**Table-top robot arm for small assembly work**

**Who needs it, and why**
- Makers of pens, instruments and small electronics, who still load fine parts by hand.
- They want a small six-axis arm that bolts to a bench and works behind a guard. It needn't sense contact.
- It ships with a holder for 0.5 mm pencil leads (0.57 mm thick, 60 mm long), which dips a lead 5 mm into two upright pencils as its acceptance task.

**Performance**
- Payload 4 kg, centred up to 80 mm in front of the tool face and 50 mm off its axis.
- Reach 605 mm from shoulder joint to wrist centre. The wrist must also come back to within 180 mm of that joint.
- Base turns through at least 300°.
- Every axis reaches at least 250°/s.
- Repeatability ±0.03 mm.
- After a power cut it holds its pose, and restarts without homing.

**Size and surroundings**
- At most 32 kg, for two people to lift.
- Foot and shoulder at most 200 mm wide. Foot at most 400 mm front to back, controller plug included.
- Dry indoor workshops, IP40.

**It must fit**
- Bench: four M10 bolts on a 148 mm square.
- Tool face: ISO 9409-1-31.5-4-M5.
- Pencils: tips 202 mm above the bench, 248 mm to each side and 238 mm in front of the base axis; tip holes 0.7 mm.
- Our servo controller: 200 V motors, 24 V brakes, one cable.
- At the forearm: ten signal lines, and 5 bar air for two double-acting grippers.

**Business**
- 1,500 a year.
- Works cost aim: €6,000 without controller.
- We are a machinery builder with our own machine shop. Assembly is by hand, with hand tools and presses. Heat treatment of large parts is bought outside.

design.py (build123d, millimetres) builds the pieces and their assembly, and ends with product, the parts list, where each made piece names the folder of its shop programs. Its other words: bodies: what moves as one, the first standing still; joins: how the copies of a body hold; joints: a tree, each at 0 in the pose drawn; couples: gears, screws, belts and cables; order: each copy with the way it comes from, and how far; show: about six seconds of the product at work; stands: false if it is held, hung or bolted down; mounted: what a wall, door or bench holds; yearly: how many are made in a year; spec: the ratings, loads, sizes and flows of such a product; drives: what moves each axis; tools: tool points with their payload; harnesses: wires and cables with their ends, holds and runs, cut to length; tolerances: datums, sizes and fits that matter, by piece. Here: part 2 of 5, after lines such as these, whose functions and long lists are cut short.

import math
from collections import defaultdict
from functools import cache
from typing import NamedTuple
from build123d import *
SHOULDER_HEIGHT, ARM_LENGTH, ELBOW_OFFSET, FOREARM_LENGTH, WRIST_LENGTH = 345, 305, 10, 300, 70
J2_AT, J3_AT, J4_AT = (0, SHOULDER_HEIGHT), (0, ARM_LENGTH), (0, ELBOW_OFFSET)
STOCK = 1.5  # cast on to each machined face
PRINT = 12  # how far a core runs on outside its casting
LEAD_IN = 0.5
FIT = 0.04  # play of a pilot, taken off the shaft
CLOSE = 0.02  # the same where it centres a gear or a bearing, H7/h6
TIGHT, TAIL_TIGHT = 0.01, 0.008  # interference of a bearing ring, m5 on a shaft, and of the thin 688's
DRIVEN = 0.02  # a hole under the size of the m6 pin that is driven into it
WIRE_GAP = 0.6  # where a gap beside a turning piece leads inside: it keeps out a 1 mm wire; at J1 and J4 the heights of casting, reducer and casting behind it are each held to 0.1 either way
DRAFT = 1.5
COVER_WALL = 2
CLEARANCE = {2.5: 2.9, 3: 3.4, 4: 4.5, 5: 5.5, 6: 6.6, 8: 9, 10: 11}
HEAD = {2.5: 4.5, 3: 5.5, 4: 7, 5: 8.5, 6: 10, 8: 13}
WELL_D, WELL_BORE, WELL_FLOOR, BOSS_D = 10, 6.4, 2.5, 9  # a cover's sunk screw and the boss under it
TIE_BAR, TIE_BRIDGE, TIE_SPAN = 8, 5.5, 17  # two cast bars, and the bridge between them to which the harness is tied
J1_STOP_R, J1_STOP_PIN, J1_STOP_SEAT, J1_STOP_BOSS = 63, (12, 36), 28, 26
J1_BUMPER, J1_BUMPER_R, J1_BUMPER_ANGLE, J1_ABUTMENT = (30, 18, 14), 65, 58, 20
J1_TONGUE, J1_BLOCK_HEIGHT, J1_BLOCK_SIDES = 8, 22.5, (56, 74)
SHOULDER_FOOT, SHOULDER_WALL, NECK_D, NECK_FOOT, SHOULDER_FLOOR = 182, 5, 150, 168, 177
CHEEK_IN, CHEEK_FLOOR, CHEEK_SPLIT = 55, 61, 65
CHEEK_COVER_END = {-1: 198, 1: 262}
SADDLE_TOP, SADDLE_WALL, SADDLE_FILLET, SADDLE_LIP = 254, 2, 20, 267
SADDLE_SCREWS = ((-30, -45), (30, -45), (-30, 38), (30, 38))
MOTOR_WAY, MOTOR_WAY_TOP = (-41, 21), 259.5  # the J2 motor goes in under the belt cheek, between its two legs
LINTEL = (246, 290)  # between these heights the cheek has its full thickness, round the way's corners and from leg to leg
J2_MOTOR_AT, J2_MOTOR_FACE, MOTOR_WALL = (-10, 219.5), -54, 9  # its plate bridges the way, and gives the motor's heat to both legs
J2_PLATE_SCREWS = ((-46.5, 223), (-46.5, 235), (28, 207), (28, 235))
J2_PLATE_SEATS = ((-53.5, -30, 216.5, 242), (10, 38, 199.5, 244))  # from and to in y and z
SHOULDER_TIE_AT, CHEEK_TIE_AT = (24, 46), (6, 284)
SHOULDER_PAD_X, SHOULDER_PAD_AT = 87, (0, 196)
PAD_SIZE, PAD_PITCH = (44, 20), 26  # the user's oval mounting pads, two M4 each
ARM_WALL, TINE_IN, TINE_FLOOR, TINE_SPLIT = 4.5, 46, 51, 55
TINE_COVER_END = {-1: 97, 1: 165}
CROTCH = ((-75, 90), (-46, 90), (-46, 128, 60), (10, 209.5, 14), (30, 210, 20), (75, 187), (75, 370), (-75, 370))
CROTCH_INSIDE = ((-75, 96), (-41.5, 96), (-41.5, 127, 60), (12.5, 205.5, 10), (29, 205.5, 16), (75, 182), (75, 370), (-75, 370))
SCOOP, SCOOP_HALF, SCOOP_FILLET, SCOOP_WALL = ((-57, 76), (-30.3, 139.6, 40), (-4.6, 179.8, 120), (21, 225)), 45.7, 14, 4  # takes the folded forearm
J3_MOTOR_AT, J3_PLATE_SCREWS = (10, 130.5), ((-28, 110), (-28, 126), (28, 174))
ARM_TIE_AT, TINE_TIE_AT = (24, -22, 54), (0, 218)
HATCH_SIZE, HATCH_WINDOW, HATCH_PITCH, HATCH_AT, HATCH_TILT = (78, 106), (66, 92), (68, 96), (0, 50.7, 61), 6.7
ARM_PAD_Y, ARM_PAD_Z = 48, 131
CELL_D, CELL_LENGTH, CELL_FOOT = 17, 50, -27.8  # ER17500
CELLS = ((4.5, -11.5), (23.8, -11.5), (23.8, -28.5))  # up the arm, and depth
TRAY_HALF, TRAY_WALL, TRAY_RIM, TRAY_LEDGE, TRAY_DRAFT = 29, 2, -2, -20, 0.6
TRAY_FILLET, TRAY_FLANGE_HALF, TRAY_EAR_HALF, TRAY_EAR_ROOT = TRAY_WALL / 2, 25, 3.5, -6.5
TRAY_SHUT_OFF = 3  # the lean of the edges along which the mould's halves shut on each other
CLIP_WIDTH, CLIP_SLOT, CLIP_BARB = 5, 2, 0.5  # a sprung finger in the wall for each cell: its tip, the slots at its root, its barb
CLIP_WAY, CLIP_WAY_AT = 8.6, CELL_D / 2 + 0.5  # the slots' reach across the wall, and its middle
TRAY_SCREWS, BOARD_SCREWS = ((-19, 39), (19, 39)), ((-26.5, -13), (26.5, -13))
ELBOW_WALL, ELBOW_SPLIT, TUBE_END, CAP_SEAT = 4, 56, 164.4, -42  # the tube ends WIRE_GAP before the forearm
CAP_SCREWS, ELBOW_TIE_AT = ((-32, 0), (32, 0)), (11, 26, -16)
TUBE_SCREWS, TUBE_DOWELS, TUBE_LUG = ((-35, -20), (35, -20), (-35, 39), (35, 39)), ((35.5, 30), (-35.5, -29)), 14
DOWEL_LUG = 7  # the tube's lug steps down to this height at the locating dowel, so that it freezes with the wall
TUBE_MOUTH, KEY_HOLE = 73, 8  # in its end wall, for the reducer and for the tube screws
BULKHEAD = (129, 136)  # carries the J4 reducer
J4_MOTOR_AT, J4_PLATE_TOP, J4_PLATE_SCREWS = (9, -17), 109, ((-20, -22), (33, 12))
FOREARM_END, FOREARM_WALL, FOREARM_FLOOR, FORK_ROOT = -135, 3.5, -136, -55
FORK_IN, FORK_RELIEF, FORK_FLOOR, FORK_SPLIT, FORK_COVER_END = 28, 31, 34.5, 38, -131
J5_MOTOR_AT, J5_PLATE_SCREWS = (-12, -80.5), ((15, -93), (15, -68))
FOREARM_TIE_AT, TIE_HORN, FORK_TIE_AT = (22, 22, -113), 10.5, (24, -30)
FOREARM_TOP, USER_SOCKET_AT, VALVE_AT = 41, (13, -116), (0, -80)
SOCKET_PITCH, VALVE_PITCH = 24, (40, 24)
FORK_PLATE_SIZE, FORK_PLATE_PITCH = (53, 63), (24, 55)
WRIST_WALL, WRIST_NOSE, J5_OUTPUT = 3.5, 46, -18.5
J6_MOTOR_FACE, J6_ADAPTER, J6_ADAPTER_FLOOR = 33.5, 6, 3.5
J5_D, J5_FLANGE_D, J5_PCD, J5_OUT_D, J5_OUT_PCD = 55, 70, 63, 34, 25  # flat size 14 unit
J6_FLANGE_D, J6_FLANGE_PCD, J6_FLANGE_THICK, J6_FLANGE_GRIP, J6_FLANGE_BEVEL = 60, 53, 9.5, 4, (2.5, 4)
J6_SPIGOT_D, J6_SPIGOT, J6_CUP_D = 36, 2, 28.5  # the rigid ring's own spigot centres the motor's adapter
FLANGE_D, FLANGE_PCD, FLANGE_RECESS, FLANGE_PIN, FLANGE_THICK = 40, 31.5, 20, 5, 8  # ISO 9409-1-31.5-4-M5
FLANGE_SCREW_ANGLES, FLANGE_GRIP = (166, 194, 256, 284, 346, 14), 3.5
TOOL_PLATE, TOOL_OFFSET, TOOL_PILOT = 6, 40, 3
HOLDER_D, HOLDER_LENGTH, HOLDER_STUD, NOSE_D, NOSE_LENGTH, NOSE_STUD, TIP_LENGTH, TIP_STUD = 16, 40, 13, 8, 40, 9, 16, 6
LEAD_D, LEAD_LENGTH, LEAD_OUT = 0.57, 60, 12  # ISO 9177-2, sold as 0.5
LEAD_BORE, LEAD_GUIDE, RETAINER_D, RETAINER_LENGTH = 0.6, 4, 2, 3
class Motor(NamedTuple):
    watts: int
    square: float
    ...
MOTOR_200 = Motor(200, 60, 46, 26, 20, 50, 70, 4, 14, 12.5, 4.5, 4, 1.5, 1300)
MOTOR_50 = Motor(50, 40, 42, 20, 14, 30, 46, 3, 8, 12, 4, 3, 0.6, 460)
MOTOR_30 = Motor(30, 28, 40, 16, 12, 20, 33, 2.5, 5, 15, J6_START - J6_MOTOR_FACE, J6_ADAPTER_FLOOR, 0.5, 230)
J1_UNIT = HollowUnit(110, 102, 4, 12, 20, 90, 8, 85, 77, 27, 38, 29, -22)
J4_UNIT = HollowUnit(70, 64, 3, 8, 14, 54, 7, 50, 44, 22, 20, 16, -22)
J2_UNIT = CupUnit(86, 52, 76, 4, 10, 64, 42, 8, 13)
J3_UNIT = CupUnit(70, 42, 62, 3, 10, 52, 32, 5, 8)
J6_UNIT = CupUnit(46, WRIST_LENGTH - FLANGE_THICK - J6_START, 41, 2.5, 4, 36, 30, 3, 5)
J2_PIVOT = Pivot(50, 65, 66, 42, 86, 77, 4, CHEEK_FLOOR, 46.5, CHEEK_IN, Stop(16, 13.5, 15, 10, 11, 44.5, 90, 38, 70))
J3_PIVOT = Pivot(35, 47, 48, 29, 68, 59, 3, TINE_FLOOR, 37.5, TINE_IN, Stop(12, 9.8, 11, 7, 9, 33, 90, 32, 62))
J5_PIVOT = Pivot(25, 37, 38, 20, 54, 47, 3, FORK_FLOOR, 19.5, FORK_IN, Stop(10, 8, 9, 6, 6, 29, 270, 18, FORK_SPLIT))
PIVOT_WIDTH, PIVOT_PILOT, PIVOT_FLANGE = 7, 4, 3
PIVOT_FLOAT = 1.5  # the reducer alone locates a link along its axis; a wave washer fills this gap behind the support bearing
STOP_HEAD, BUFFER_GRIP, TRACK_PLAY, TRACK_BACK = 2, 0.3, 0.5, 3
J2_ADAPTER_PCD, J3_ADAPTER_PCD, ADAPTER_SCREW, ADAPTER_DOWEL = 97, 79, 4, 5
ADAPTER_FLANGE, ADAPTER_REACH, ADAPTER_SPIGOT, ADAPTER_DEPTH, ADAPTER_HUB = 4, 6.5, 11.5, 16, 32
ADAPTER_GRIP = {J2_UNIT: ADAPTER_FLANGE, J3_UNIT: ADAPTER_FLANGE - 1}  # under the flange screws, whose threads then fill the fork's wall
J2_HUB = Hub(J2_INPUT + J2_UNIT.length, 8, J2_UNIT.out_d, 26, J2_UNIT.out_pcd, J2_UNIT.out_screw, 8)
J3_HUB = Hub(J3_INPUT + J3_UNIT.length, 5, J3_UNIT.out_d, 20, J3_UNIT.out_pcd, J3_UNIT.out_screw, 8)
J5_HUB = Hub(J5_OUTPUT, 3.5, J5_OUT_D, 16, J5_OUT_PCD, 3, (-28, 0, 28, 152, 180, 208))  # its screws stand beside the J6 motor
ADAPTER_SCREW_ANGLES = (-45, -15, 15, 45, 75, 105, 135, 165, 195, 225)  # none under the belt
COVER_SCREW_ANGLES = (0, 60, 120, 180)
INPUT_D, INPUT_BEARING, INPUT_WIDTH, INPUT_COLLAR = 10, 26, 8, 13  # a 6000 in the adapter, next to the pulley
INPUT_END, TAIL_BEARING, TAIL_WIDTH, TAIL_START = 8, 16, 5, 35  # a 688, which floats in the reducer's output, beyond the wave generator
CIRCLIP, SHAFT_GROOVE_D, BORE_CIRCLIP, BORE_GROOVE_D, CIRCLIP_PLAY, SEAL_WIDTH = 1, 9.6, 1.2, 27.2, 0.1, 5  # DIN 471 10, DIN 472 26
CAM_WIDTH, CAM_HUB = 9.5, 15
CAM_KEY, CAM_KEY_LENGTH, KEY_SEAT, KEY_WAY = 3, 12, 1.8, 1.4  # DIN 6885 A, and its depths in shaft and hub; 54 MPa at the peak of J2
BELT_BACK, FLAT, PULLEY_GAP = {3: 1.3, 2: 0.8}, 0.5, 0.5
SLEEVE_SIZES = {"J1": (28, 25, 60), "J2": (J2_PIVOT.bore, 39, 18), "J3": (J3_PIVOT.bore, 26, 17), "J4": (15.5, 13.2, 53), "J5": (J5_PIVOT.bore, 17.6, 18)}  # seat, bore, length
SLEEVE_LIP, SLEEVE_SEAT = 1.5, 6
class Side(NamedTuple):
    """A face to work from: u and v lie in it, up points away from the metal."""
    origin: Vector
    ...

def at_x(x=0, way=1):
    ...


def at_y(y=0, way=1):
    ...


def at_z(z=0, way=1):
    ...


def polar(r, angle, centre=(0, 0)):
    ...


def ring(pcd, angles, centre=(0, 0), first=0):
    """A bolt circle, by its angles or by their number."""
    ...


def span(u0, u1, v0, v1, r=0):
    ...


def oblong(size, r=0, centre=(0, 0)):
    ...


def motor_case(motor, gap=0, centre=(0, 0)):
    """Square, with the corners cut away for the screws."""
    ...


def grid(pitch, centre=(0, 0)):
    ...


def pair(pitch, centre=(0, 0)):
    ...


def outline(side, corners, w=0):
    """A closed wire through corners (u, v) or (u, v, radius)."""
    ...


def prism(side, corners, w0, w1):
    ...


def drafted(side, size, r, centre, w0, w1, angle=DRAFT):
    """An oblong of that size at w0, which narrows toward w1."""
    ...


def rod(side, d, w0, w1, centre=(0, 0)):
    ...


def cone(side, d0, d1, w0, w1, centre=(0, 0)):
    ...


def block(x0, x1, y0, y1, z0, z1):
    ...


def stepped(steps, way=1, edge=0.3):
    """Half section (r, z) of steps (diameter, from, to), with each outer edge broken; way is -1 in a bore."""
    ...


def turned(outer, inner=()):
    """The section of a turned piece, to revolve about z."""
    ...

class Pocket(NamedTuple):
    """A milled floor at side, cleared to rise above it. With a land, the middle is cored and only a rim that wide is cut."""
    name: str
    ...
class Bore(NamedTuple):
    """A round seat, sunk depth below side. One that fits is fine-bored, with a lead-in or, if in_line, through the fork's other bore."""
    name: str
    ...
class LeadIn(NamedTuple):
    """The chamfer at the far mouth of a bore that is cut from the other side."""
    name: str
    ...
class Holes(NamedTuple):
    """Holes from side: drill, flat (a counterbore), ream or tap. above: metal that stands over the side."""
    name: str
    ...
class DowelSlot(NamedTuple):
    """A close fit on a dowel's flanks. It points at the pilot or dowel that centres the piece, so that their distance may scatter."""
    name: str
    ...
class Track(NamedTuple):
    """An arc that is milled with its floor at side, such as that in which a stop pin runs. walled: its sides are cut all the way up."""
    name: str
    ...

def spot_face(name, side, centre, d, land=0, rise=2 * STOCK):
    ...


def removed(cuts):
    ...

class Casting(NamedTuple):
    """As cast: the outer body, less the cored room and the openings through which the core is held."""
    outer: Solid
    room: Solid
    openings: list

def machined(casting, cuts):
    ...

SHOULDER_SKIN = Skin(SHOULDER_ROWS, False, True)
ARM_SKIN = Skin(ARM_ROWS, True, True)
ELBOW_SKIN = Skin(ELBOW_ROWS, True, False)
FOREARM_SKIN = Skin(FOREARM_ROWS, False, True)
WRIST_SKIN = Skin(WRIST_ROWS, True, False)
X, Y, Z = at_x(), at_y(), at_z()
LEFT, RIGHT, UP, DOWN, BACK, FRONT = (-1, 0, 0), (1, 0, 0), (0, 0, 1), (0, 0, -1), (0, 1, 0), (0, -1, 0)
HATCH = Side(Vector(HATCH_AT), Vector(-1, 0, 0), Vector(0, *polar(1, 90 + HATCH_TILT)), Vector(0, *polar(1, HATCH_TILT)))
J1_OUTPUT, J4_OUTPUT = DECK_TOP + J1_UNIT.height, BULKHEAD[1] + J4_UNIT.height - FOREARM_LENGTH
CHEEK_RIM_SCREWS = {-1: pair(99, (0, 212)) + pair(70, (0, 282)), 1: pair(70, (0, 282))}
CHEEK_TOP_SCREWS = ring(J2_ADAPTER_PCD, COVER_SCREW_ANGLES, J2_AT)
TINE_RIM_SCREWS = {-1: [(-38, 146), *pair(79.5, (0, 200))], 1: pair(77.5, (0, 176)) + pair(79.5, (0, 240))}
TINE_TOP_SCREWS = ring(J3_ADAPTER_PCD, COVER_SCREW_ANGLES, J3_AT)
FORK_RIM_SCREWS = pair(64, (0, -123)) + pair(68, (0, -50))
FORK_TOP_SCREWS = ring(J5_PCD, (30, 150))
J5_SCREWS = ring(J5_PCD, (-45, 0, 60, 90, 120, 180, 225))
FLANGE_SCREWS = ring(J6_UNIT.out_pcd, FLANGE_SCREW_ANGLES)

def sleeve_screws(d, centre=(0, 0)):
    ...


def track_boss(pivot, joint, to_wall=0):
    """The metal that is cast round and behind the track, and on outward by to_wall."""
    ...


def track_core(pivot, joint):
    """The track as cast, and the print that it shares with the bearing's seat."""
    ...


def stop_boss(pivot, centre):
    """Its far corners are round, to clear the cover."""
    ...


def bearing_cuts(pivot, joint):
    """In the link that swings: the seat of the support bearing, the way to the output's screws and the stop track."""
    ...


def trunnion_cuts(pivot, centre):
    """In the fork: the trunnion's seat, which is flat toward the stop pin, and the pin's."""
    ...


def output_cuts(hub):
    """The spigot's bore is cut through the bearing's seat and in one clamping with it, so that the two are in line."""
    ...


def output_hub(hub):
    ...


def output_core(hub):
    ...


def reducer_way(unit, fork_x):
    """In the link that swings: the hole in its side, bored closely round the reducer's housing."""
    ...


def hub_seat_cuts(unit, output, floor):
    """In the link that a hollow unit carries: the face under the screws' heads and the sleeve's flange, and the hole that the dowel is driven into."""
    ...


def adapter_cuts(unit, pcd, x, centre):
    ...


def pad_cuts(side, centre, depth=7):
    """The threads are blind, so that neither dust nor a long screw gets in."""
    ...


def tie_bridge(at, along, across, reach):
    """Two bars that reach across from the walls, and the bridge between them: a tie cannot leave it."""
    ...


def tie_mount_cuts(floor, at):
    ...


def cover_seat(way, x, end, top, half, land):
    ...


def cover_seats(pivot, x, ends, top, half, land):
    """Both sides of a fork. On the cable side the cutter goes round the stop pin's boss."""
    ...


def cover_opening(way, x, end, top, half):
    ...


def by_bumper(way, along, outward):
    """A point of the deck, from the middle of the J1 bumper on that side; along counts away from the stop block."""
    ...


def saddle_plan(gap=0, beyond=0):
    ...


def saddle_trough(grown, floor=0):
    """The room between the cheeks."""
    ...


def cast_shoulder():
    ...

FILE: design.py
def shoulder_cuts():
    neck, hub, pad = at_z(NECK_FOOT, -1), at_z(J1_OUTPUT, -1), at_x(J2_MOTOR_FACE, -1)
    return [spot_face("neck", neck, (0, 0), NECK_D + 4, 38), Track("skirt", at_z(SHOULDER_FOOT, -1), NECK_D / 2 + 7, (-10, 190), 16, 16),
            Track("skirt", at_z(SHOULDER_FOOT, -1), NECK_D / 2 + 7, (170, 370), 16, 16),
            Bore("hub pilot", neck, (0, 0), J1_UNIT.hub, J1_OUTPUT - NECK_FOOT, 0, True), Bore("sleeve seat", hub, (0, 0), SLEEVE_SIZES["J1"][0], 9, 2, True),
            Holes("sleeve screws", hub, sleeve_screws(SLEEVE_SIZES["J1"][0]), 3, 9.5), *hub_seat_cuts(J1_UNIT, J1_OUTPUT, SHOULDER_FLOOR),
            Holes("hub screws", hub, ring(J1_UNIT.hub_pcd, J1_UNIT.count), CLEARANCE[J1_UNIT.screw], 9.5, "drill"),
            Bore("stop pin seat", neck, (0, -J1_STOP_R), J1_STOP_PIN[0] - DRIVEN, J1_STOP_SEAT, 2, True),
            *cover_seats(J2_PIVOT, CHEEK_SPLIT, CHEEK_COVER_END, SHOULDER_HEIGHT, 68, 52),
            Pocket("lintel, under the belt", at_x(-CHEEK_SPLIT, -1), span(-32, 32, MOTOR_WAY_TOP - 4, LINTEL[1] + 4, 10), 5),
            *(Holes("cover screws", at_x(way * CHEEK_SPLIT, way), CHEEK_RIM_SCREWS[way] + CHEEK_TOP_SCREWS * (way > 0), 3, 6.5) for way in (-1, 1)),
            *adapter_cuts(J2_UNIT, J2_ADAPTER_PCD, CHEEK_FLOOR, J2_AT), *trunnion_cuts(J2_PIVOT, J2_AT),
            *(Pocket("motor plate seat", pad, span(*seat, 5), CHEEK_SPLIT + J2_MOTOR_FACE + 1) for seat in J2_PLATE_SEATS), Holes("motor plate screws", pad, J2_PLATE_SCREWS, 5, MOTOR_WALL + 2),
            *tie_mount_cuts(CHEEK_FLOOR, CHEEK_TIE_AT),
            *pad_cuts(at_x(SHOULDER_PAD_X), SHOULDER_PAD_AT), Holes("saddle cover screws", at_z(SADDLE_TOP - SADDLE_WALL), SADDLE_SCREWS, 3, 6)]


def make_shoulder():
    return machined(cast_shoulder(), shoulder_cuts())


# ================================================================ upper arm
def scoop(wall=0):
    """The hollow in the arm's front, with its sides blended in; with a wall, what lies that far behind it."""
    floor = [(*polar(wall, -32, c[:2]), *c[2:]) for c in SCOOP]
    hollow = prism(X, [*floor, (-30, 254), (-110, 98)], -SCOOP_HALF - wall, SCOOP_HALF + wall)
    return hollow.fillet(SCOOP_FILLET + wall, [e for e in hollow.edges() if abs(e.center().X) > 1 and all(v.Y > -100 and v.Z < 250 for v in e.vertices())])


@cache
def cast_upper_arm():
    pad = drafted(Y, [s - 0.2 for s in PAD_SIZE], 9.8, (0, ARM_PAD_Z), 40, ARM_PAD_Y + STOCK)
    with BuildPart() as room:
        add(ARM_SKIN.body(ARM_WALL))
        add([prism(X, CROTCH_INSIDE, -TINE_FLOOR - STOCK, TINE_FLOOR + STOCK), scoop(SCOOP_WALL)], mode=Mode.SUBTRACT)
        motor_wall = block(-TINE_FLOOR - STOCK, -TINE_IN + 1, -60, 60, 103, 215)
        web = prism(X, [(-65, -65), (65, -65), (65, 6), (8, 6, 20), (8, 70, 20), (-65, 105)], J2_HUB.x + 1, J2_HUB.x + 7)
        bearing_boss = rod(X, J2_PIVOT.pcd + 15, J2_PIVOT.bearing_x - 2.5, 60)
        hatch_frame = prism(HATCH, oblong([s + 8 for s in HATCH_SIZE], 8), -4.5, 8)
        bosses = [rod(at_x(0, way), BOSS_D, TINE_IN - 1, TINE_SPLIT + 2, p) for way in (-1, 1) for p in TINE_RIM_SCREWS[way] + TINE_TOP_SCREWS * (way > 0)]
        add([motor_wall, web, *output_hub(J2_HUB), bearing_boss, track_boss(J2_PIVOT, "J2"), stop_boss(J3_PIVOT, J3_AT), hatch_frame, pad,
             *tie_bridge(ARM_TIE_AT, UP, LEFT, (-36, 26)), *bosses], mode=Mode.SUBTRACT)
        add([prism(HATCH, oblong(HATCH_WINDOW, 10), -8, 1), prism(X, motor_case(MOTOR_200, 1, J3_MOTOR_AT), -TINE_FLOOR, 42),
             prism(X, oblong((MOTOR_200.square + 2, MOTOR_200.square + 3), 8.5, J3_MOTOR_AT), -TINE_FLOOR - 2, -40.5)])
        tray_bar = prism(HATCH, span(-38, 38, 35.5, 42.5), -10, TRAY_RIM - TRAY_WALL + 1)
        board_lugs = [prism(HATCH, span(way * 22, way * 56, -17, -9), -29, TRAY_LEDGE - TRAY_WALL + 1) for way in (-1, 1)]
        add([tray_bar, *board_lugs], mode=Mode.SUBTRACT)
    return Casting(ARM_SKIN.body().fuse(pad), room.part, [
        prism(X, CROTCH, -TINE_IN, TINE_IN), scoop() & block(-60, 60, -70, 60, 0, 240), prism(HATCH, oblong(HATCH_WINDOW, 10), 0, 3 + PRINT),
        rod(X, J2_UNIT.d + 2 * (WIRE_GAP - STOCK), -CHEEK_IN - PRINT, -40), rod(X, J2_PIVOT.outside - 4 - 2 * STOCK, 40, CHEEK_IN + PRINT), output_core(J2_HUB), track_core(J2_PIVOT, "J2"),
        rod(X, J3_UNIT.d - 2 * STOCK, -TINE_SPLIT, 0, J3_AT), rod(X, J3_PIVOT.pilot - 2 * STOCK, 0, TINE_SPLIT, J3_AT),
        *(cover_opening(way, TINE_SPLIT, TINE_COVER_END[way], ARM_LENGTH, 60).cut(stop_boss(J3_PIVOT, J3_AT)) for way in (-1, 1))])


def upper_arm_cuts():
    floor, bar, lug = at_x(-TINE_FLOOR, -1), HATCH.raised(TRAY_RIM - TRAY_WALL), HATCH.raised(TRAY_LEDGE - TRAY_WALL)
    return [*cover_seats(J3_PIVOT, TINE_SPLIT, TINE_COVER_END, ARM_LENGTH, 58, 28),
            *(Holes("cover screws", at_x(way * TINE_SPLIT, way), TINE_RIM_SCREWS[way] + TINE_TOP_SCREWS * (way > 0), 3, 6.5) for way in (-1, 1)),
            *adapter_cuts(J3_UNIT, J3_ADAPTER_PCD, TINE_FLOOR, J3_AT), *trunnion_cuts(J3_PIVOT, J3_AT), *bearing_cuts(J2_PIVOT, "J2"), *output_cuts(J2_HUB), reducer_way(J2_UNIT, CHEEK_IN),
            Pocket("motor plate seat", floor, span(-22, 41, 98.5, 184, 4), 5, 24), Pocket("motor plate seat, ear", floor, span(-36, -14, 98.5, 136, 4), 5),
            Holes("motor plate screws", floor, J3_PLATE_SCREWS, 4, 8),
            *tie_mount_cuts(TINE_FLOOR, TINE_TIE_AT),
            Pocket("hatch seat", HATCH, oblong(HATCH_SIZE, 5), 5, 12), Holes("hatch screws", HATCH, grid(HATCH_PITCH), 3, 6),
            Pocket("cell holder seat", bar, span(-32.5, 32.5, 28, 45, 4), 6), Holes("cell holder screws", bar, TRAY_SCREWS, 3, 7),
            *(Pocket("board seat", lug, oblong((13, 18), 4, p), 3) for p in BOARD_SCREWS), Holes("board screws", lug, BOARD_SCREWS, 3, 8),
            *pad_cuts(at_y(ARM_PAD_Y), (0, ARM_PAD_Z), 4.2)]


def make_upper_arm():
    return machined(cast_upper_arm(), upper_arm_cuts())


# ================================================================ elbow and elbow tube
def tube_lugs(z0, z1):
    reach = {(-35, -20): (-34, -15), (35, -20): (-25, -15), (-35, 39): (34, 55), (35, 39): (25, 55)}
    return [prism(Z, span(math.copysign(30, x), math.copysign(50, x), *reach[x, y], 4), z0, z1) for x, y in TUBE_SCREWS]


@cache
def cast_elbow():
    with BuildPart() as room:
        add(ELBOW_SKIN.body(ELBOW_WALL) & block(-60, 60, -60, 60, -60, ELBOW_SPLIT + 4))
        web = block(J3_HUB.x + 0.5, J3_HUB.x + J3_HUB.web, -60, 60, -60, 42).fuse(*output_hub(J3_HUB))
        web -= prism(X, span(-37.5, 12, 21, 60, 5), -20, 20)  # room for the J4 motor's tail and plugs
        bearing_boss = rod(X, J3_PIVOT.pcd + 17, J3_PIVOT.bearing_x - 2.5, 50)
        cap_seat, pad = block(-50, 50, -30, 30, -50, CAP_SEAT + 5), prism(Y, oblong((PAD_PITCH + 9, 9), 4, (0, 16)), 36, 50)
        add([web, bearing_boss, track_boss(J3_PIVOT, "J3", 2), cap_seat, pad, *tie_bridge(ELBOW_TIE_AT, UP, RIGHT, (-15, 20)),
             *tube_lugs(ELBOW_SPLIT - 11, ELBOW_SPLIT + 5)], mode=Mode.SUBTRACT)
    return Casting(ELBOW_SKIN.body() & block(-60, 60, -60, 60, -60, ELBOW_SPLIT + 5), room.part, [
        block(-52, 52, -55, 55, ELBOW_SPLIT + STOCK, ELBOW_SPLIT + PRINT), block(-52, 52, -32, 32, CAP_SEAT - PRINT, CAP_SEAT - STOCK),
        prism(Z, span(0, 26, -14, 14, 5), CAP_SEAT - 4, CAP_SEAT + 8),
        rod(X, J3_UNIT.d + 2 * (WIRE_GAP - STOCK), -TINE_IN - PRINT, -35), rod(X, J3_PIVOT.outside - 4 - 2 * STOCK, 30, TINE_IN + PRINT), output_core(J3_HUB), track_core(J3_PIVOT, "J3")])


def elbow_cuts():
    face, cap = at_z(ELBOW_SPLIT), at_z(CAP_SEAT, -1)
    return [Pocket("tube face", face, oblong((98, 106), 12), land=26), Holes("tube screws", face, TUBE_SCREWS, 4, 13), Holes("tube dowels", face, TUBE_DOWELS, 4, 12, "ream"),
            *bearing_cuts(J3_PIVOT, "J3"), *output_cuts(J3_HUB), reducer_way(J3_UNIT, TINE_IN),
            Pocket("cap seat", cap, oblong((104, 56), 10)), Holes("cap screws", cap, CAP_SCREWS, 3, 6), *pad_cuts(at_y(47), (0, 16))]


def make_elbow():
    return machined(cast_elbow(), elbow_cuts())


@cache
def cast_elbow_tube():
    length = block(-60, 60, -60, 60, ELBOW_SPLIT - 4, TUBE_END + 3)
    with BuildPart() as room:
        add(ELBOW_SKIN.body(ELBOW_WALL) & length)
        bulkhead = block(-60, 60, -60, 60, BULKHEAD[0], BULKHEAD[1] + STOCK).cut(rod(Z, J4_UNIT.pilot - 2 * STOCK, 0, TUBE_END, J4_AT))
        front = block(-60, 60, -60, 60, TUBE_END - ELBOW_WALL, TUBE_END + 4).cut(rod(Z, TUBE_MOUTH - 2 * STOCK, 0, TUBE_END + 4, J4_AT))
        left, right = J4_PLATE_SCREWS
        ribs = [span(left[0] - 4.5, left[0] + 4.5, -55, left[1] + 4.5, 3), span(right[0] - 4.5, 55, right[1] - 4.5, right[1] + 4.5, 3)]
        over_dowel = prism(X, span(-45, TUBE_DOWELS[1][1] + 4, ELBOW_SPLIT + DOWEL_LUG, J4_PLATE_TOP, 1.5), -60, 0)
        lugs = [lug.cut(over_dowel) for lug in tube_lugs(ELBOW_SPLIT - 5, ELBOW_SPLIT + TUBE_LUG + 1)]
        add([bulkhead, front, *(prism(Z, rib, J4_PLATE_TOP - STOCK, BULKHEAD[1]) for rib in ribs), *lugs], mode=Mode.SUBTRACT)
    return Casting(ELBOW_SKIN.body() & length, room.part, [block(-52, 52, -55, 58, ELBOW_SPLIT - PRINT, ELBOW_SPLIT - STOCK), block(-52, 52, -42, 60, TUBE_END + STOCK, TUBE_END + PRINT)])


def elbow_tube_cuts():
    face, bulkhead, ribs = at_z(ELBOW_SPLIT, -1), at_z(BULKHEAD[1]), at_z(J4_PLATE_TOP, -1)
    return [Pocket("elbow face", face, oblong((98, 106), 12), land=26), Holes("tube screws", face, TUBE_SCREWS, CLEARANCE[4], TUBE_LUG + 2, "drill"),
            Holes("tube dowel", face, TUBE_DOWELS[1:], 4, DOWEL_LUG + 1, "ream"), DowelSlot("tube dowel slot", face, *TUBE_DOWELS, 4, 6),
            Pocket("motor plate seat", ribs, span(-29.5, -4, -38, -8, 10)), Pocket("motor plate seat", ribs, span(18, 40, -3, 25, 10)),
            Holes("motor plate screws", ribs, J4_PLATE_SCREWS, 4, 9),
            Pocket("front face", at_z(TUBE_END), oblong((98, 94), 16, J4_AT), land=28), Bore("mouth", at_z(TUBE_END), J4_AT, TUBE_MOUTH, ELBOW_WALL + 1, 2),
            Holes("blanking plug seats", at_z(TUBE_END), TUBE_SCREWS, KEY_HOLE + 2, 1, "flat"), spot_face("reducer seat", bulkhead, J4_AT, J4_UNIT.d + 2, 12),
            Bore("reducer pilot", bulkhead, J4_AT, J4_UNIT.pilot, 8, 2, True), Holes("reducer screws", bulkhead, ring(J4_UNIT.pcd, J4_UNIT.count, J4_AT, 22.5), J4_UNIT.screw, 8),
            Holes("ways to the tube screws", bulkhead, TUBE_SCREWS, KEY_HOLE, BULKHEAD[1] - ELBOW_SPLIT - TUBE_LUG, "flat", TUBE_END - BULKHEAD[1])]


def make_elbow_tube():
    return machined(cast_elbow_tube(), elbow_tube_cuts())


# ================================================================ forearm
@cache
def cast_forearm():
    neck, dish = J4_UNIT.hub + 10, J4_UNIT.hub + 1.5
    with BuildPart() as room:
        add(FOREARM_SKIN.body(FOREARM_WALL))
        fork = block(-FORK_FLOOR - STOCK, FORK_FLOOR + STOCK, -50, 50, FORK_ROOT - 4, 50)
        motor_wall = block(-FORK_FLOOR - STOCK, -FORK_IN - 1, -50, 22, -108, FORK_ROOT).cut(prism(X, oblong((MOTOR_50.square + 2, MOTOR_50.square + 4), 4, J5_MOTOR_AT), -50, 0))
        end_wall, top_pad = block(-60, 60, -50, 50, -150, FOREARM_END + 5), block(-26, 30, FOREARM_TOP - 5, 50, FOREARM_END, FORK_ROOT)
        bosses = [rod(at_x(0, way), BOSS_D, FORK_IN + 2, FORK_SPLIT + 2, p) for way in (-1, 1) for p in FORK_RIM_SCREWS[2:] + FORK_TOP_SCREWS * (way > 0)]
        corners = [prism(at_x(0, way), oblong((18, 18), 4, (y + math.copysign(4.5, y), z - 4.5)), FORK_IN + 3, FORK_SPLIT + 2) for way in (-1, 1) for y, z in FORK_RIM_SCREWS[:2]]
        add([fork, motor_wall, end_wall, top_pad, stop_boss(J5_PIVOT, (0, 0)), *bosses, *corners], mode=Mode.SUBTRACT)
        add(rod(Z, dish, FOREARM_FLOOR + STOCK, FOREARM_END + 6))
        x, y, z = FOREARM_TIE_AT  # a post, and on it a horn with a head, beside the way to the hub screws
        add([rod(Z, TIE_BAR, FOREARM_END, z + 4, (x + TIE_HORN, y + 2.5)), rod(X, TIE_BRIDGE, x, x + TIE_HORN, (y, z)), rod(X, TIE_BAR + 1, x - 3, x, (y + 2, z))], mode=Mode.SUBTRACT)
    gap = prism(Y, span(-FORK_RELIEF, FORK_RELIEF, FORK_ROOT + 1, 60, 3), -55, 55).cut(*(rod(at_x(0, way), 85, FORK_IN, 40) for way in (-1, 1)))
    behind = block(-55, 55, -52, 52, J4_OUTPUT - PRINT, FOREARM_END - STOCK).cut(rod(Z, neck, J4_OUTPUT - 2 * STOCK, FOREARM_END))
    return Casting(FOREARM_SKIN.body().fuse(rod(Z, neck + 1, J4_OUTPUT - 4, FOREARM_END)), room.part, [
        gap, behind, rod(Z, dish, FORK_ROOT - 6, FORK_ROOT + 3), prism(Y, oblong((32, 28), 3, VALVE_AT), 30, FOREARM_TOP + PRINT),
        rod(X, J5_D - 2 * STOCK, -FORK_SPLIT, 0), rod(X, J5_PIVOT.pilot - 2 * STOCK, 0, FORK_SPLIT),
        *(cover_opening(way, FORK_SPLIT, FORK_COVER_END, 0, 52) for way in (-1, 1))])


def forearm_cuts():
    neck, hub, floor, top, root = at_z(J4_OUTPUT - STOCK, -1), at_z(J4_OUTPUT, -1), at_x(-FORK_FLOOR, -1), at_y(FOREARM_TOP), at_z(FORK_ROOT)
    return [spot_face("neck", neck, (0, 0), J4_UNIT.hub + 14),
            *(Track("end face", at_z(FOREARM_END, -1), radius, angles, 20, 10) for radius in (39.5, 54) for angles in ((-10, 190), (170, 370))),
            Bore("hub pilot", neck, (0, 0), J4_UNIT.hub, STOCK, 0, True), Holes("sleeve seat", hub, [(0, 0)], SLEEVE_SIZES["J4"][0], 8.5, "ream"),
            Holes("sleeve screws", hub, sleeve_screws(SLEEVE_SIZES["J4"][0]), 3, 8.5),
            Holes("hub screws", hub, ring(J4_UNIT.hub_pcd, J4_UNIT.count), CLEARANCE[J4_UNIT.screw], 8.5, "drill"), *hub_seat_cuts(J4_UNIT, J4_OUTPUT, FOREARM_FLOOR),
            *(cover_seat(way, FORK_SPLIT, FORK_COVER_END, 0, 52, 28) for way in (-1, 1)),
            *(Holes("cover screws", at_x(way * FORK_SPLIT, way), FORK_RIM_SCREWS + FORK_TOP_SCREWS * (way > 0), 3, 4.5) for way in (-1, 1)),
            spot_face("reducer seat", floor, (0, 0), J5_FLANGE_D + 1, 11, 5), Bore("reducer bore", floor, (0, 0), J5_D, 8, 2, True), Holes("reducer screws", floor, J5_SCREWS, 3, 8),
            Holes("room for the cover screws' tips", floor, FORK_TOP_SCREWS, CLEARANCE[3], 1.5, "flat"),
            Pocket("motor plate seat", floor, span(-34, 24, -104, -57, 4), 3, 18), Holes("motor plate screws", floor, J5_PLATE_SCREWS, 3, 7), *trunnion_cuts(J5_PIVOT, (0, 0)),
            *tie_mount_cuts(FORK_FLOOR, FORK_TIE_AT),
            Pocket("valve seat", top, oblong((49, 37), 4, VALVE_AT), land=12), Holes("valve screws", top, grid(VALVE_PITCH, VALVE_AT), 3, 6),
            Pocket("socket seat", top, oblong((33, 23), 4, USER_SOCKET_AT)), Holes("socket", top, [USER_SOCKET_AT], 15, 6, "flat"),
            Holes("socket screws", top, pair(SOCKET_PITCH, USER_SOCKET_AT), 3, 6),
            Pocket("fork plate seat", root, oblong((FORK_PLATE_SIZE[0] + 1, 104), 10)), Holes("fork plate screws", root, grid(FORK_PLATE_PITCH), 3, 5)]


def make_forearm():
    return machined(cast_forearm(), forearm_cuts())


# ================================================================ wrist
@cache
def cast_wrist():
    with BuildPart() as room:
        add(WRIST_SKIN.body(WRIST_WALL))
        output_wall, bearing_wall = block(-40, J5_OUTPUT + J5_HUB.web, -50, 50, -50, 60), block(J5_PIVOT.bearing_x - 1.5, 40, -50, 50, -50, 60)
        add([output_wall, bearing_wall, track_boss(J5_PIVOT, "J5"), output_hub(J5_HUB)[1], block(-40, 40, -50, 50, 31, 60)], mode=Mode.SUBTRACT)
    return Casting(WRIST_SKIN.body(), room.part, [
        rod(Z, J6_UNIT.d - 2 * STOCK, 30.5, WRIST_NOSE + 3), block(-34, 34, -37, 37, WRIST_NOSE + STOCK, WRIST_NOSE + PRINT),
        rod(X, J5_D + 2, -27 - PRINT, J5_OUTPUT - STOCK), rod(X, J5_PIVOT.outside - 4 - 2 * STOCK, 10, 27 + PRINT), output_core(J5_HUB), track_core(J5_PIVOT, "J5")])


def wrist_cuts():
    nose = at_z(WRIST_NOSE)
    return [*bearing_cuts(J5_PIVOT, "J5"), *output_cuts(J5_HUB), spot_face("nose", nose, (0, 0), 68),
            Bore("reducer bore", nose, (0, 0), J6_UNIT.d, 15.3, 2, True), Holes("reducer screws", nose, ring(J6_FLANGE_PCD, 6, first=30), 3, 7.5)]


def make_wrist():
    return machined(cast_wrist(), wrist_cuts())


# ================================================================ moulded covers
class Moulding(NamedTuple):
    """A cover that stands on side: its body, less the room that the core forms and the wells that the cavity forms."""
    side: Side
    body: Solid
    room: Solid
    wells: list


def wells(side, points, floor):
    """The bosses and the bores of a cover's sunk screws."""
    flare = 60 * math.tan(math.radians(1))
    return ([cone(side, WELL_D, WELL_D + flare, 0, 30, p) for p in points],
            [cone(side, WELL_BORE, WELL_BORE + flare, floor, floor + 30, p).fuse(rod(side, CLEARANCE[3], 0, floor + 1, p)) for p in points])


def side_cover(skin, way, x, end, points):
    side = at_x(way * x, way)
    wedge = prism(Y, [(way * x, end), (way * (x + 40), end + 40 * math.tan(math.radians(DRAFT))), (way * (x + 40), 500), (way * x, 500)], -100, 100)
    bosses, bores = wells(side, points, WELL_FLOOR)
    return Moulding(side, skin.body() & wedge, (skin.body(COVER_WALL) & wedge).cut(*bosses), bores)


def cheek_cover(way):
    return side_cover(SHOULDER_SKIN, way, CHEEK_SPLIT, CHEEK_COVER_END[way], CHEEK_RIM_SCREWS[way] + CHEEK_TOP_SCREWS)


def tine_cover(way):
    return side_cover(ARM_SKIN, way, TINE_SPLIT, TINE_COVER_END[way], TINE_RIM_SCREWS[way] + TINE_TOP_SCREWS)


def fork_cover():
    return side_cover(FOREARM_SKIN, 1, FORK_SPLIT, FORK_COVER_END, FORK_RIM_SCREWS + FORK_TOP_SCREWS)


def elbow_cap():
    side = at_z(CAP_SEAT, -1)
    bosses, bores = wells(side, CAP_SCREWS, 2)
    return Moulding(side, ELBOW_SKIN.body() & drafted(side, (80, 38), 8, (0, 0), 0, 10, 3),
                    (ELBOW_SKIN.body(COVER_WALL) & drafted(side, (76, 30), 6, (0, 0), 0, 10, 3)).cut(*bosses), bores)


def moulded(moulding):
    with BuildPart() as part:
        add(moulding.body)
        add([moulding.room, *moulding.wells], mode=Mode.SUBTRACT)
    return part.part


def make_shoulder_belt_cover():
    return moulded(cheek_cover(-1))


def make_shoulder_cable_cover():
    return moulded(cheek_cover(1))


def make_arm_belt_cover():
    return moulded(tine_cover(-1))


def make_arm_cable_cover():
    return moulded(tine_cover(1))


def make_fork_cover():
    return moulded(fork_cover())


def make_elbow_cap():
    return moulded(elbow_cap())


def saddle_blank():
    return Solid.make_loft([outline(Z, saddle_plan(-0.3), SADDLE_TOP - 5), outline(Z, saddle_plan(), SADDLE_LIP)], ruled=True) & saddle_trough(SADDLE_WALL)


def make_saddle_cover():
    with BuildPart() as part:
        add(saddle_blank())
        add(saddle_trough(0), mode=Mode.SUBTRACT)
        with Locations(*((*p, SADDLE_TOP) for p in SADDLE_SCREWS)):
            Hole(CLEARANCE[3] / 2)
    return part.part

CELL_BEDS = (CELLS[0], CELLS[2])  # the cell on each bed's floor
CLIPS = ((0, -1, CELLS[0], CELLS[0]), (0, 1, CELLS[1], CELLS[2]), (-16, 1, CELLS[2], CELLS[2]))  # place along the cell, side, its cell, its bed


def bed_half(bed, w):
    """Half a bed's width at that depth."""
    return CELL_D / 2 + 0.1 + (w - bed[1]) * math.tan(math.radians(TRAY_DRAFT))


def cell_beds(grown):
    """One cell lies in the lower bed, and two, one behind the other, in the upper. Outside, the lower runs on into the upper."""
    beds = []
    for v, w in CELL_BEDS:
        half, r = bed_half((v, w), TRAY_RIM) + grown, TRAY_FILLET + grown
        near, far = v - half, max(v + half, CELL_BEDS[1][0]) if grown else v + half
        bed = drafted(Z, (2 * (TRAY_HALF + grown), far - near), r + 0.5, (0, (near + far) / 2), TRAY_RIM, w - CELL_D / 2 - grown, TRAY_DRAFT)
        beds.append(bed.fillet(r, bed.edges().group_by(Axis.Z)[0]))
    return beds


def tray_cove(corner, along, half):
    """The fillet under a ledge that runs along from a drafted wall."""
    (v, w), reach = corner, TRAY_FILLET + 0.2
    top = (v - along * reach * math.tan(math.radians(TRAY_DRAFT)), w - reach)
    return prism(X, [(v + along * reach, w), (v, w, TRAY_FILLET), top, (v - along * 0.5, w + 0.5)], -half, half)


def cell_barbs():
    """Each lies over its cell's shoulder, with a ramp on both sides."""
    r, tip, half = CELL_D / 2, CELL_D / 2 - CLIP_BARB - 0.2, CLIP_WIDTH / 2 - 0.3
    return [prism(X, [(v + way * out, w + up) for out, up in ((r + 1, 1.2), (r + 0.2, 1.2), (tip, 3.5), (tip, 4.3), (r + 1, 9))], u - half, u + half) for u, way, (v, w), _ in CLIPS]


def shut_off(w0, w1):
    return abs(w1 - w0) * math.tan(math.radians(TRAY_SHUT_OFF))


def clip_slots(clip, free_end, root):
    """They narrow toward the clip's root, so the clip widens."""
    u, way, (v, _), _ = clip
    width = CLIP_SLOT + 2 * shut_off(free_end, root)
    return [drafted(Z, (width, CLIP_WAY), 0, (u + side * (CLIP_WIDTH + width) / 2, v + way * CLIP_WAY_AT), free_end, root, TRAY_SHUT_OFF) for side in (-1, 1)]


def barb_window(clip, free_end, start):
    """As wide as the clip at its barb. Three sides shut off, and the fourth forms the clip's face."""
    u, way, (v, w), _ = clip
    top = w + 3.8
    width = CLIP_WIDTH + 2 * (shut_off(free_end, top) + shut_off(top, start))
    leaning = drafted(Z, (width, CLIP_WAY), 0, (u, v + way * CLIP_WAY_AT), start, top, TRAY_SHUT_OFF)
    before_clip = drafted(Z, (2 * width, 8), 0, (u, v + way * (CELL_D / 2 - 3.4)), start, top, TRAY_DRAFT)
    return (leaning & before_clip).cut(*cell_barbs())


def barb_windows():
    """The mould's steel reaches each barb's underside through the bed's floor, and frees the third cell's clip, which hangs down, from there."""
    under = [w - CELL_D / 2 - TRAY_WALL - 1 for *_, (_, w) in CLIPS]
    return [*map(barb_window, CLIPS, (TRAY_RIM, TRAY_RIM, under[2]), under), *clip_slots(CLIPS[2], under[2], CELLS[1][1])]


def over_ear(u, v):
    """The way of the steel that forms an ear's face."""
    return drafted(Z, (2 * TRAY_EAR_HALF, TRAY_EAR_HALF - v), 2, (u, (v - TRAY_EAR_HALF) / 2), TRAY_LEDGE, TRAY_RIM, -TRAY_SHUT_OFF)


def cell_room():
    """The beds, less the barbs and the low ribs that leave room for the leads, with the slots that free the clips."""
    ribs = [drafted(Z, (1.8, 7), 0, (CELL_FOOT + CELL_LENGTH + 1, v), w - CELL_D / 2 - 1, w - 5, 1) for v, w in CELL_BEDS]
    slots = [slot for clip in CLIPS[:2] for slot in clip_slots(clip, TRAY_RIM, TRAY_LEDGE + TRAY_FILLET + 0.5)]
    behind = drafted(Z, (CLIP_WIDTH + CLIP_SLOT, 2.4), 0, (0, CELLS[1][0] + CELL_D / 2 + 3.6), TRAY_RIM, TRAY_RIM - TRAY_WALL - 0.5, TRAY_SHUT_OFF)
    return [*(bed.cut(*ribs, *cell_barbs()) for bed in cell_beds(0)), *slots, behind]


def cell_holder_blank():
    deep, straight = CELL_BEDS[1], TRAY_HALF - TRAY_WALL
    pad = [(TRAY_EAR_ROOT - 2, TRAY_LEDGE), (TRAY_EAR_ROOT, TRAY_LEDGE, TRAY_FILLET), (TRAY_EAR_ROOT + 0.2, TRAY_RIM), (-2.5, TRAY_RIM), (-2.5, TRAY_LEDGE - 1)]
    with BuildPart() as part:
        add(cell_beds(TRAY_WALL))
        add(prism(Z, span(-TRAY_FLANGE_HALF, TRAY_FLANGE_HALF, 33, 43.5, 3), TRAY_RIM - TRAY_WALL, TRAY_RIM))
        for way, w, half in ((1, TRAY_RIM - TRAY_WALL, TRAY_FLANGE_HALF - 1), (-1, TRAY_LEDGE - TRAY_WALL, straight)):
            add(tray_cove((deep[0] + way * (bed_half(deep, w) + TRAY_WALL), w), way, half))
        for u, v in BOARD_SCREWS:  # the board's ears, and over each a pad that is drafted toward the rim
            add(prism(Z, span(u - TRAY_EAR_HALF, u + TRAY_EAR_HALF, v - TRAY_EAR_HALF, 0, 2), TRAY_LEDGE - TRAY_WALL, TRAY_LEDGE))
            add(prism(X, pad, u - 2 * TRAY_EAR_HALF, u + 2 * TRAY_EAR_HALF) & over_ear(u, v))
        with Locations(*TRAY_SCREWS, *BOARD_SCREWS):
            Hole(CLEARANCE[3] / 2)
    return part.part


def make_cell_holder():
    with BuildPart() as part:
        add(cell_holder_blank())
        add(cell_room() + barb_windows(), mode=Mode.SUBTRACT)
    return part.part


# ================================================================ turned pieces
class Groove(NamedTuple):
    """Sunk from the diameter start to d, from z upward."""
    name: str
    start: float
    d: float
    z: float
    width: float

    def solids(self):
        inner, outer = sorted((self.d, self.start + math.copysign(1, self.start - self.d)))
        return [rod(Z, outer, self.z, self.z + self.width).cut(rod(Z, inner, self.z, self.z + self.width))]


class Turning(NamedTuple):
    """Outside and bore as half sections about z, what is drilled or milled afterwards, and the grooves."""
    outer: list
    inner: list
    cuts: list = []
    grooves: list = []


def revolved(turning):
    with BuildPart() as part:
        revolve(turned(turning.outer, turning.inner), Axis.Z)
        if turning.cuts:
            add(removed(turning.cuts + turning.grooves), mode=Mode.SUBTRACT)
    return part.part


ORING_CORD, ORING_Z, ORING_GROOVE = 1.5, 8.3, 2


def oring_bore(unit):
    return unit.out_d - 2.5


def adapter(unit, pcd):
    """Holds a cup unit in the fork's bore, and carries the main bearing and the seal of its input shaft."""
    face, flange_screws, sunk = at_z(0, -1), ring(pcd, ADAPTER_SCREW_ANGLES), ADAPTER_FLANGE - ADAPTER_GRIP[unit]
    outer = stepped([(pcd + HEAD[ADAPTER_SCREW] + 2.5, 0, ADAPTER_FLANGE), (unit.d - 0.4, ADAPTER_FLANGE, ADAPTER_REACH),
                     (unit.out_d - CLOSE, ADAPTER_REACH, ADAPTER_SPIGOT), (ADAPTER_HUB, ADAPTER_SPIGOT, ADAPTER_DEPTH)], edge=LEAD_IN)
    return Turning(outer, stepped([(INPUT_BEARING - 3, 0, 1), (INPUT_BEARING, 1, ADAPTER_DEPTH)], -1), [
        Holes("flange screws", face, flange_screws, CLEARANCE[ADAPTER_SCREW], ADAPTER_FLANGE + 0.5, "drill"),
        *[Holes("flange screw heads", face, flange_screws, HEAD[ADAPTER_SCREW] + 0.5, sunk, "flat")] * (sunk > 0),
        Holes("dowel", face, ring(pcd, [270]), ADAPTER_DOWEL - DRIVEN, ADAPTER_FLANGE + 0.5, "ream"),
        Holes("reducer screws", face, ring(unit.pcd, unit.count), CLEARANCE[unit.screw], ADAPTER_REACH + 0.5, "drill"),
        Holes("reducer screw heads", face, ring(unit.pcd, unit.count), HEAD[unit.screw] + 0.5, unit.screw, "flat"),
        Holes("cover screws", face, ring(pcd, COVER_SCREW_ANGLES), 3, ADAPTER_FLANGE + 1.2)],
        [Groove("O-ring groove", unit.out_d, oring_bore(unit), ORING_Z - ORING_GROOVE / 2, ORING_GROOVE),
         Groove("circlip groove", INPUT_BEARING, BORE_GROOVE_D, 1 + INPUT_WIDTH, BORE_CIRCLIP + CIRCLIP_PLAY)])


J2_ADAPTER = adapter(J2_UNIT, J2_ADAPTER_PCD)
J3_ADAPTER = adapter(J3_UNIT, J3_ADAPTER_PCD)
J6_MOTOR_ADAPTER = Turning(stepped([(J6_UNIT.d - 0.3, 0, J6_ADAPTER)]), stepped([(MOTOR_30.pilot, 0, J6_ADAPTER_FLOOR), (J6_SPIGOT_D, J6_ADAPTER_FLOOR, J6_ADAPTER)], -1), [
    Holes("reducer screws", at_z(0, -1), ring(J6_UNIT.pcd, J6_UNIT.count), CLEARANCE[J6_UNIT.screw], J6_ADAPTER + 0.5, "drill"),
    Holes("motor screws", at_z(0, -1), ring(MOTOR_30.pcd, 4, first=45), MOTOR_30.screw, J6_ADAPTER_FLOOR + 1)])
INPUT_START, COLLAR_START, COLLAR_END, INPUT_TIP = -11.5, 1 + INPUT_WIDTH, ADAPTER_DEPTH + 0.5, TAIL_START + TAIL_WIDTH
INPUT_STEPS = [(INPUT_D + TIGHT, INPUT_START, COLLAR_START), (INPUT_COLLAR, COLLAR_START, COLLAR_END), (INPUT_D + DRIVEN, COLLAR_END, TAIL_START), (INPUT_END + TAIL_TIGHT, TAIL_START, INPUT_TIP)]
CAM_KEY_SEAT = Pocket("key seat", at_x(INPUT_D / 2 - KEY_SEAT), oblong((CAM_KEY, CAM_KEY_LENGTH), CAM_KEY / 2, (0, COLLAR_END + CAM_HUB / 2)), CAM_KEY)
INPUT_SHAFT = Turning(stepped(INPUT_STEPS), [], [Pocket("pulley flat", at_x(INPUT_D / 2 - FLAT), span(-8, 8, INPUT_START - 4, -0.1, 3), 1), CAM_KEY_SEAT],
                      [Groove("circlip groove", INPUT_D, SHAFT_GROOVE_D, z, CIRCLIP + CIRCLIP_PLAY) for z in (1 - CIRCLIP - CIRCLIP_PLAY, COLLAR_END + CAM_HUB)])
TOOL_FLANGE = Turning(stepped([(12 - FIT, -2, 0), (FLANGE_D - 0.02, 0, FLANGE_THICK)]), stepped([(8, -2, FLANGE_THICK - 6), (FLANGE_RECESS, FLANGE_THICK - 6, FLANGE_THICK)], -1), [
    Holes("output screws", at_z(FLANGE_THICK), FLANGE_SCREWS, CLEARANCE[3], FLANGE_THICK + 0.5, "drill"), Holes("output screw heads", at_z(FLANGE_THICK), FLANGE_SCREWS, 6, FLANGE_THICK - FLANGE_GRIP, "flat"),
    Holes("tool screws", at_z(FLANGE_THICK), ring(FLANGE_PCD, 4, first=45), 5, FLANGE_THICK + 1.8), Holes("tool pin", at_z(FLANGE_THICK), ring(FLANGE_PCD, [90]), FLANGE_PIN, FLANGE_THICK + 0.5, "ream")])
LEAD_HOLDER = Turning([(2.3, -HOLDER_STUD), (3, 0.7 - HOLDER_STUD), (3, 0), (HOLDER_D / 2 - 0.5, 0), (HOLDER_D / 2, 0.5), (HOLDER_D / 2, HOLDER_LENGTH - 12), (HOLDER_D / 2 - 2.5, HOLDER_LENGTH)], [],
                      [Holes("nose thread", at_z(HOLDER_LENGTH), [(0, 0)], 5, 11), Holes("room for its run-out", at_z(HOLDER_LENGTH), [(0, 0)], 5.5, 2.2, "drill")])


def nose_stud(length):
    """The M5 stud and the shoulder that the nose and its tip begin with."""
    return [(1.9, -length), (2.5, 0.6 - length), (2.5, 0), (NOSE_D / 2 - 0.3, 0), (NOSE_D / 2, 0.3)]


# A whole lead is pushed in from the front; a rubber retainer behind the guide holds it, and lets it slip rather than break.
LEAD_NOSE = Turning([*nose_stud(NOSE_STUD), (NOSE_D / 2, NOSE_LENGTH - 0.3), (NOSE_D / 2 - 0.3, NOSE_LENGTH)], [], [
    Holes("room for the run-out", at_z(NOSE_LENGTH), [(0, 0)], 5.5, 1.8, "drill"), Holes("tip thread", at_z(NOSE_LENGTH), [(0, 0)], 5, TIP_STUD + 2),
    Holes("room for the lead", at_z(NOSE_LENGTH), [(0, 0)], 3, LEAD_LENGTH - LEAD_OUT - TIP_LENGTH + 2, "drill")])
LEAD_TIP = Turning([*nose_stud(TIP_STUD), (NOSE_D / 2, TIP_LENGTH - 12), (1.5, TIP_LENGTH)], [], [
    Holes("retainer seat", at_z(-TIP_STUD, -1), [(0, 0)], RETAINER_D, TIP_STUD + TIP_LENGTH - LEAD_GUIDE, "flat"),
    LeadIn("lead-in", at_z(TIP_LENGTH), (0, 0), LEAD_BORE), Holes("guide", at_z(TIP_LENGTH), [(0, 0)], LEAD_BORE, LEAD_GUIDE + 0.5, "drill")])


def trunnion(pivot):
    """z = 0 is the face of its flange that bears on the fork. A flat clears the stop pin's boss, and clocks it."""
    tip, top, way = pivot.bearing_x - pivot.seat_x, at_z(PIVOT_FLANGE), math.copysign(1, 180 - pivot.stop.angle)
    shoulder, flat = tip + PIVOT_WIDTH + PIVOT_FLOAT, pivot.pilot / 2 + 0.3
    outer = stepped([(pivot.journal - CLOSE, tip, shoulder), (pivot.journal + 5, shoulder, -PIVOT_PILOT),
                     (pivot.pilot - FIT, -PIVOT_PILOT, 0), (pivot.flange, 0, PIVOT_FLANGE)], edge=0.4)
    return Turning(outer, stepped([(pivot.bore, tip, PIVOT_FLANGE)], -1, 1), [
        Holes("screws", top, ring(pivot.pcd, 4, first=45), CLEARANCE[pivot.screw], PIVOT_FLANGE + 0.5, "drill"),
        Holes("sleeve screws", top, sleeve_screws(pivot.bore), 3, 4.5),
        Pocket("flat", at_z(-0.5), oblong((pivot.pilot + 10, 13), 5, (0, way * (flat + 6.5))), PIVOT_FLANGE + 1)])


def stop_pin(pivot):
    """z = 0 is its tip. It is driven in from outside, and drawn by the thread in its head to renew the buffer."""
    stop = pivot.stop
    shank, head = pivot.fork_x - stop.tip_x, stop.head_x - stop.tip_x
    steps = [(stop.nose, 0, stop.buffer_length), (stop.collar, stop.buffer_length, shank), (stop.d + FIT, shank, head), (stop.d + 3, head, head + STOP_HEAD)]
    return Turning(stepped(steps), [], [Holes("drawing thread", at_z(head + STOP_HEAD), [(0, 0)], 4, 7)])


def sleeve(d, bore, length):
    """Lines a cable's way, clear of the hollow shaft round it; z = 0 is the underside of its flange."""
    mouth = 0.2 * (d - bore)
    return Turning([(d / 2 - 0.35, -length), (d / 2 - 0.25, 0.1 - length), (d / 2 - 0.25, -SLEEVE_SEAT - 1), (d / 2 - FIT, -SLEEVE_SEAT), (d / 2 - FIT, 0), *stepped([(d + 17, 0, SLEEVE_LIP)])],
                   [(bore / 2 + mouth, -length), (bore / 2, 2 - length), (bore / 2, 0), (bore / 2 + SLEEVE_LIP, SLEEVE_LIP)],
                   [Holes("screws", at_z(SLEEVE_LIP), sleeve_screws(d), CLEARANCE[3], SLEEVE_LIP + 0.5, "drill")])


SLEEVES = {joint: sleeve(*sizes) for joint, sizes in SLEEVE_SIZES.items()}


def make_j2_adapter():
    return revolved(J2_ADAPTER)


def make_j3_adapter():
    return revolved(J3_ADAPTER)


def make_j6_adapter():
    return revolved(J6_MOTOR_ADAPTER)


def make_input_shaft():
    return revolved(INPUT_SHAFT)


def make_trunnion(pivot):
    return revolved(trunnion(pivot))


def make_stop_pin(pivot):
    return revolved(stop_pin(pivot))


def make_sleeve(joint):
    return revolved(SLEEVES[joint])


def make_tool_flange():
    return revolved(TOOL_FLANGE)


def make_lead_holder():
    return revolved(LEAD_HOLDER)


def make_lead_nose():
    return revolved(LEAD_NOSE)


def make_lead_tip():
    return revolved(LEAD_TIP)


def wrapped(r0, r1, centre):
    """The outline of a band round a wheel at the origin and another at centre."""
    toward, lean = math.degrees(math.atan2(centre[1], centre[0])), math.degrees(math.acos((r0 - r1) / math.hypot(*centre)))
    near, far = [Vector(polar(r0, toward + a)) for a in (lean, 180, -lean)], [Vector(polar(r1, toward + a, centre)) for a in (-lean, 0, lean)]
    return Wire([Edge.make_three_point_arc(*near), Edge.make_line(near[2], far[0]), Edge.make_three_point_arc(*far), Edge.make_line(far[2], near[0])])


TOOL_PLATE_OUTLINE = (FLANGE_D / 2 + 1, HOLDER_D / 2 + 1, (0, TOOL_OFFSET))
TOOL_PLATE_CUTS = [Holes("screws", at_z(0, -1), ring(FLANGE_PCD, 4, first=45), CLEARANCE[5], TOOL_PLATE + 0.5, "drill"),
                   Holes("pin", at_z(0, -1), ring(FLANGE_PCD, [90]), FLANGE_PIN, TOOL_PLATE + 0.5, "ream"), Holes("holder", at_z(0, -1), [(0, TOOL_OFFSET)], 6.1, TOOL_PLATE + 0.5, "drill")]


def make_tool_plate():
    with BuildPart() as part:
        extrude(Face(wrapped(*TOOL_PLATE_OUTLINE)), TOOL_PLATE, dir=(0, 0, 1))
        add(rod(Z, FLANGE_RECESS - FIT, -TOOL_PILOT, 0))
        add(removed(TOOL_PLATE_CUTS), mode=Mode.SUBTRACT)
    return part.part


def stop_block_plan():
    """Counter-clockwise. Its ends lie square to the bumpers."""
    inner, outer = J1_BLOCK_SIDES
    right = [(14, inner), *(by_bumper(1, -J1_BUMPER[0] / 2, way * J1_BUMPER[1] / 2 + less) for way, less in ((-1, 1.5), (1, 0))), (14, outer)]
    return right + [(-x, y) for x, y in right[::-1]]


STOP_BLOCK_STEPS = [Pocket("step beside the tongue", at_z(J1_BUMPER[2]), oblong((32, 36), 6, (way * (J1_TONGUE / 2 + 16), J1_BUMPER_R)), J1_BLOCK_HEIGHT - J1_BUMPER[2] + 1) for way in (-1, 1)]


def make_j1_stop_block():
    with BuildPart() as part:
        extrude(Face(outline(Z, stop_block_plan())), J1_BLOCK_HEIGHT, dir=(0, 0, 1))
        add(removed(STOP_BLOCK_STEPS), mode=Mode.SUBTRACT)
    return part.part


# ================================================================ laser-cut pieces
class Plate(NamedTuple):
    """A flat blank, and the holes that are drilled or tapped in it."""
    blank: Face
    thickness: float
    taps: list = []


def flat(plate):
    with BuildPart() as part:
        extrude(plate.blank, plate.thickness, dir=(0, 0, 1))
        if plate.taps:
            add(removed(plate.taps), mode=Mode.SUBTRACT)
    return part.part


def pierced(corners, points):
    with BuildSketch() as blank:
        add(Face(outline(Z, corners)))
        with Locations(*points):
            Circle(CLEARANCE[3] / 2, mode=Mode.SUBTRACT)
    return blank.face()


class Mount(NamedTuple):
    """A motor on its plate, whose slots point at the driven pulley, to tension the belt."""
    motor: Motor
    at: tuple
    driven: tuple
    screws: tuple
    screw: float
    corners: list
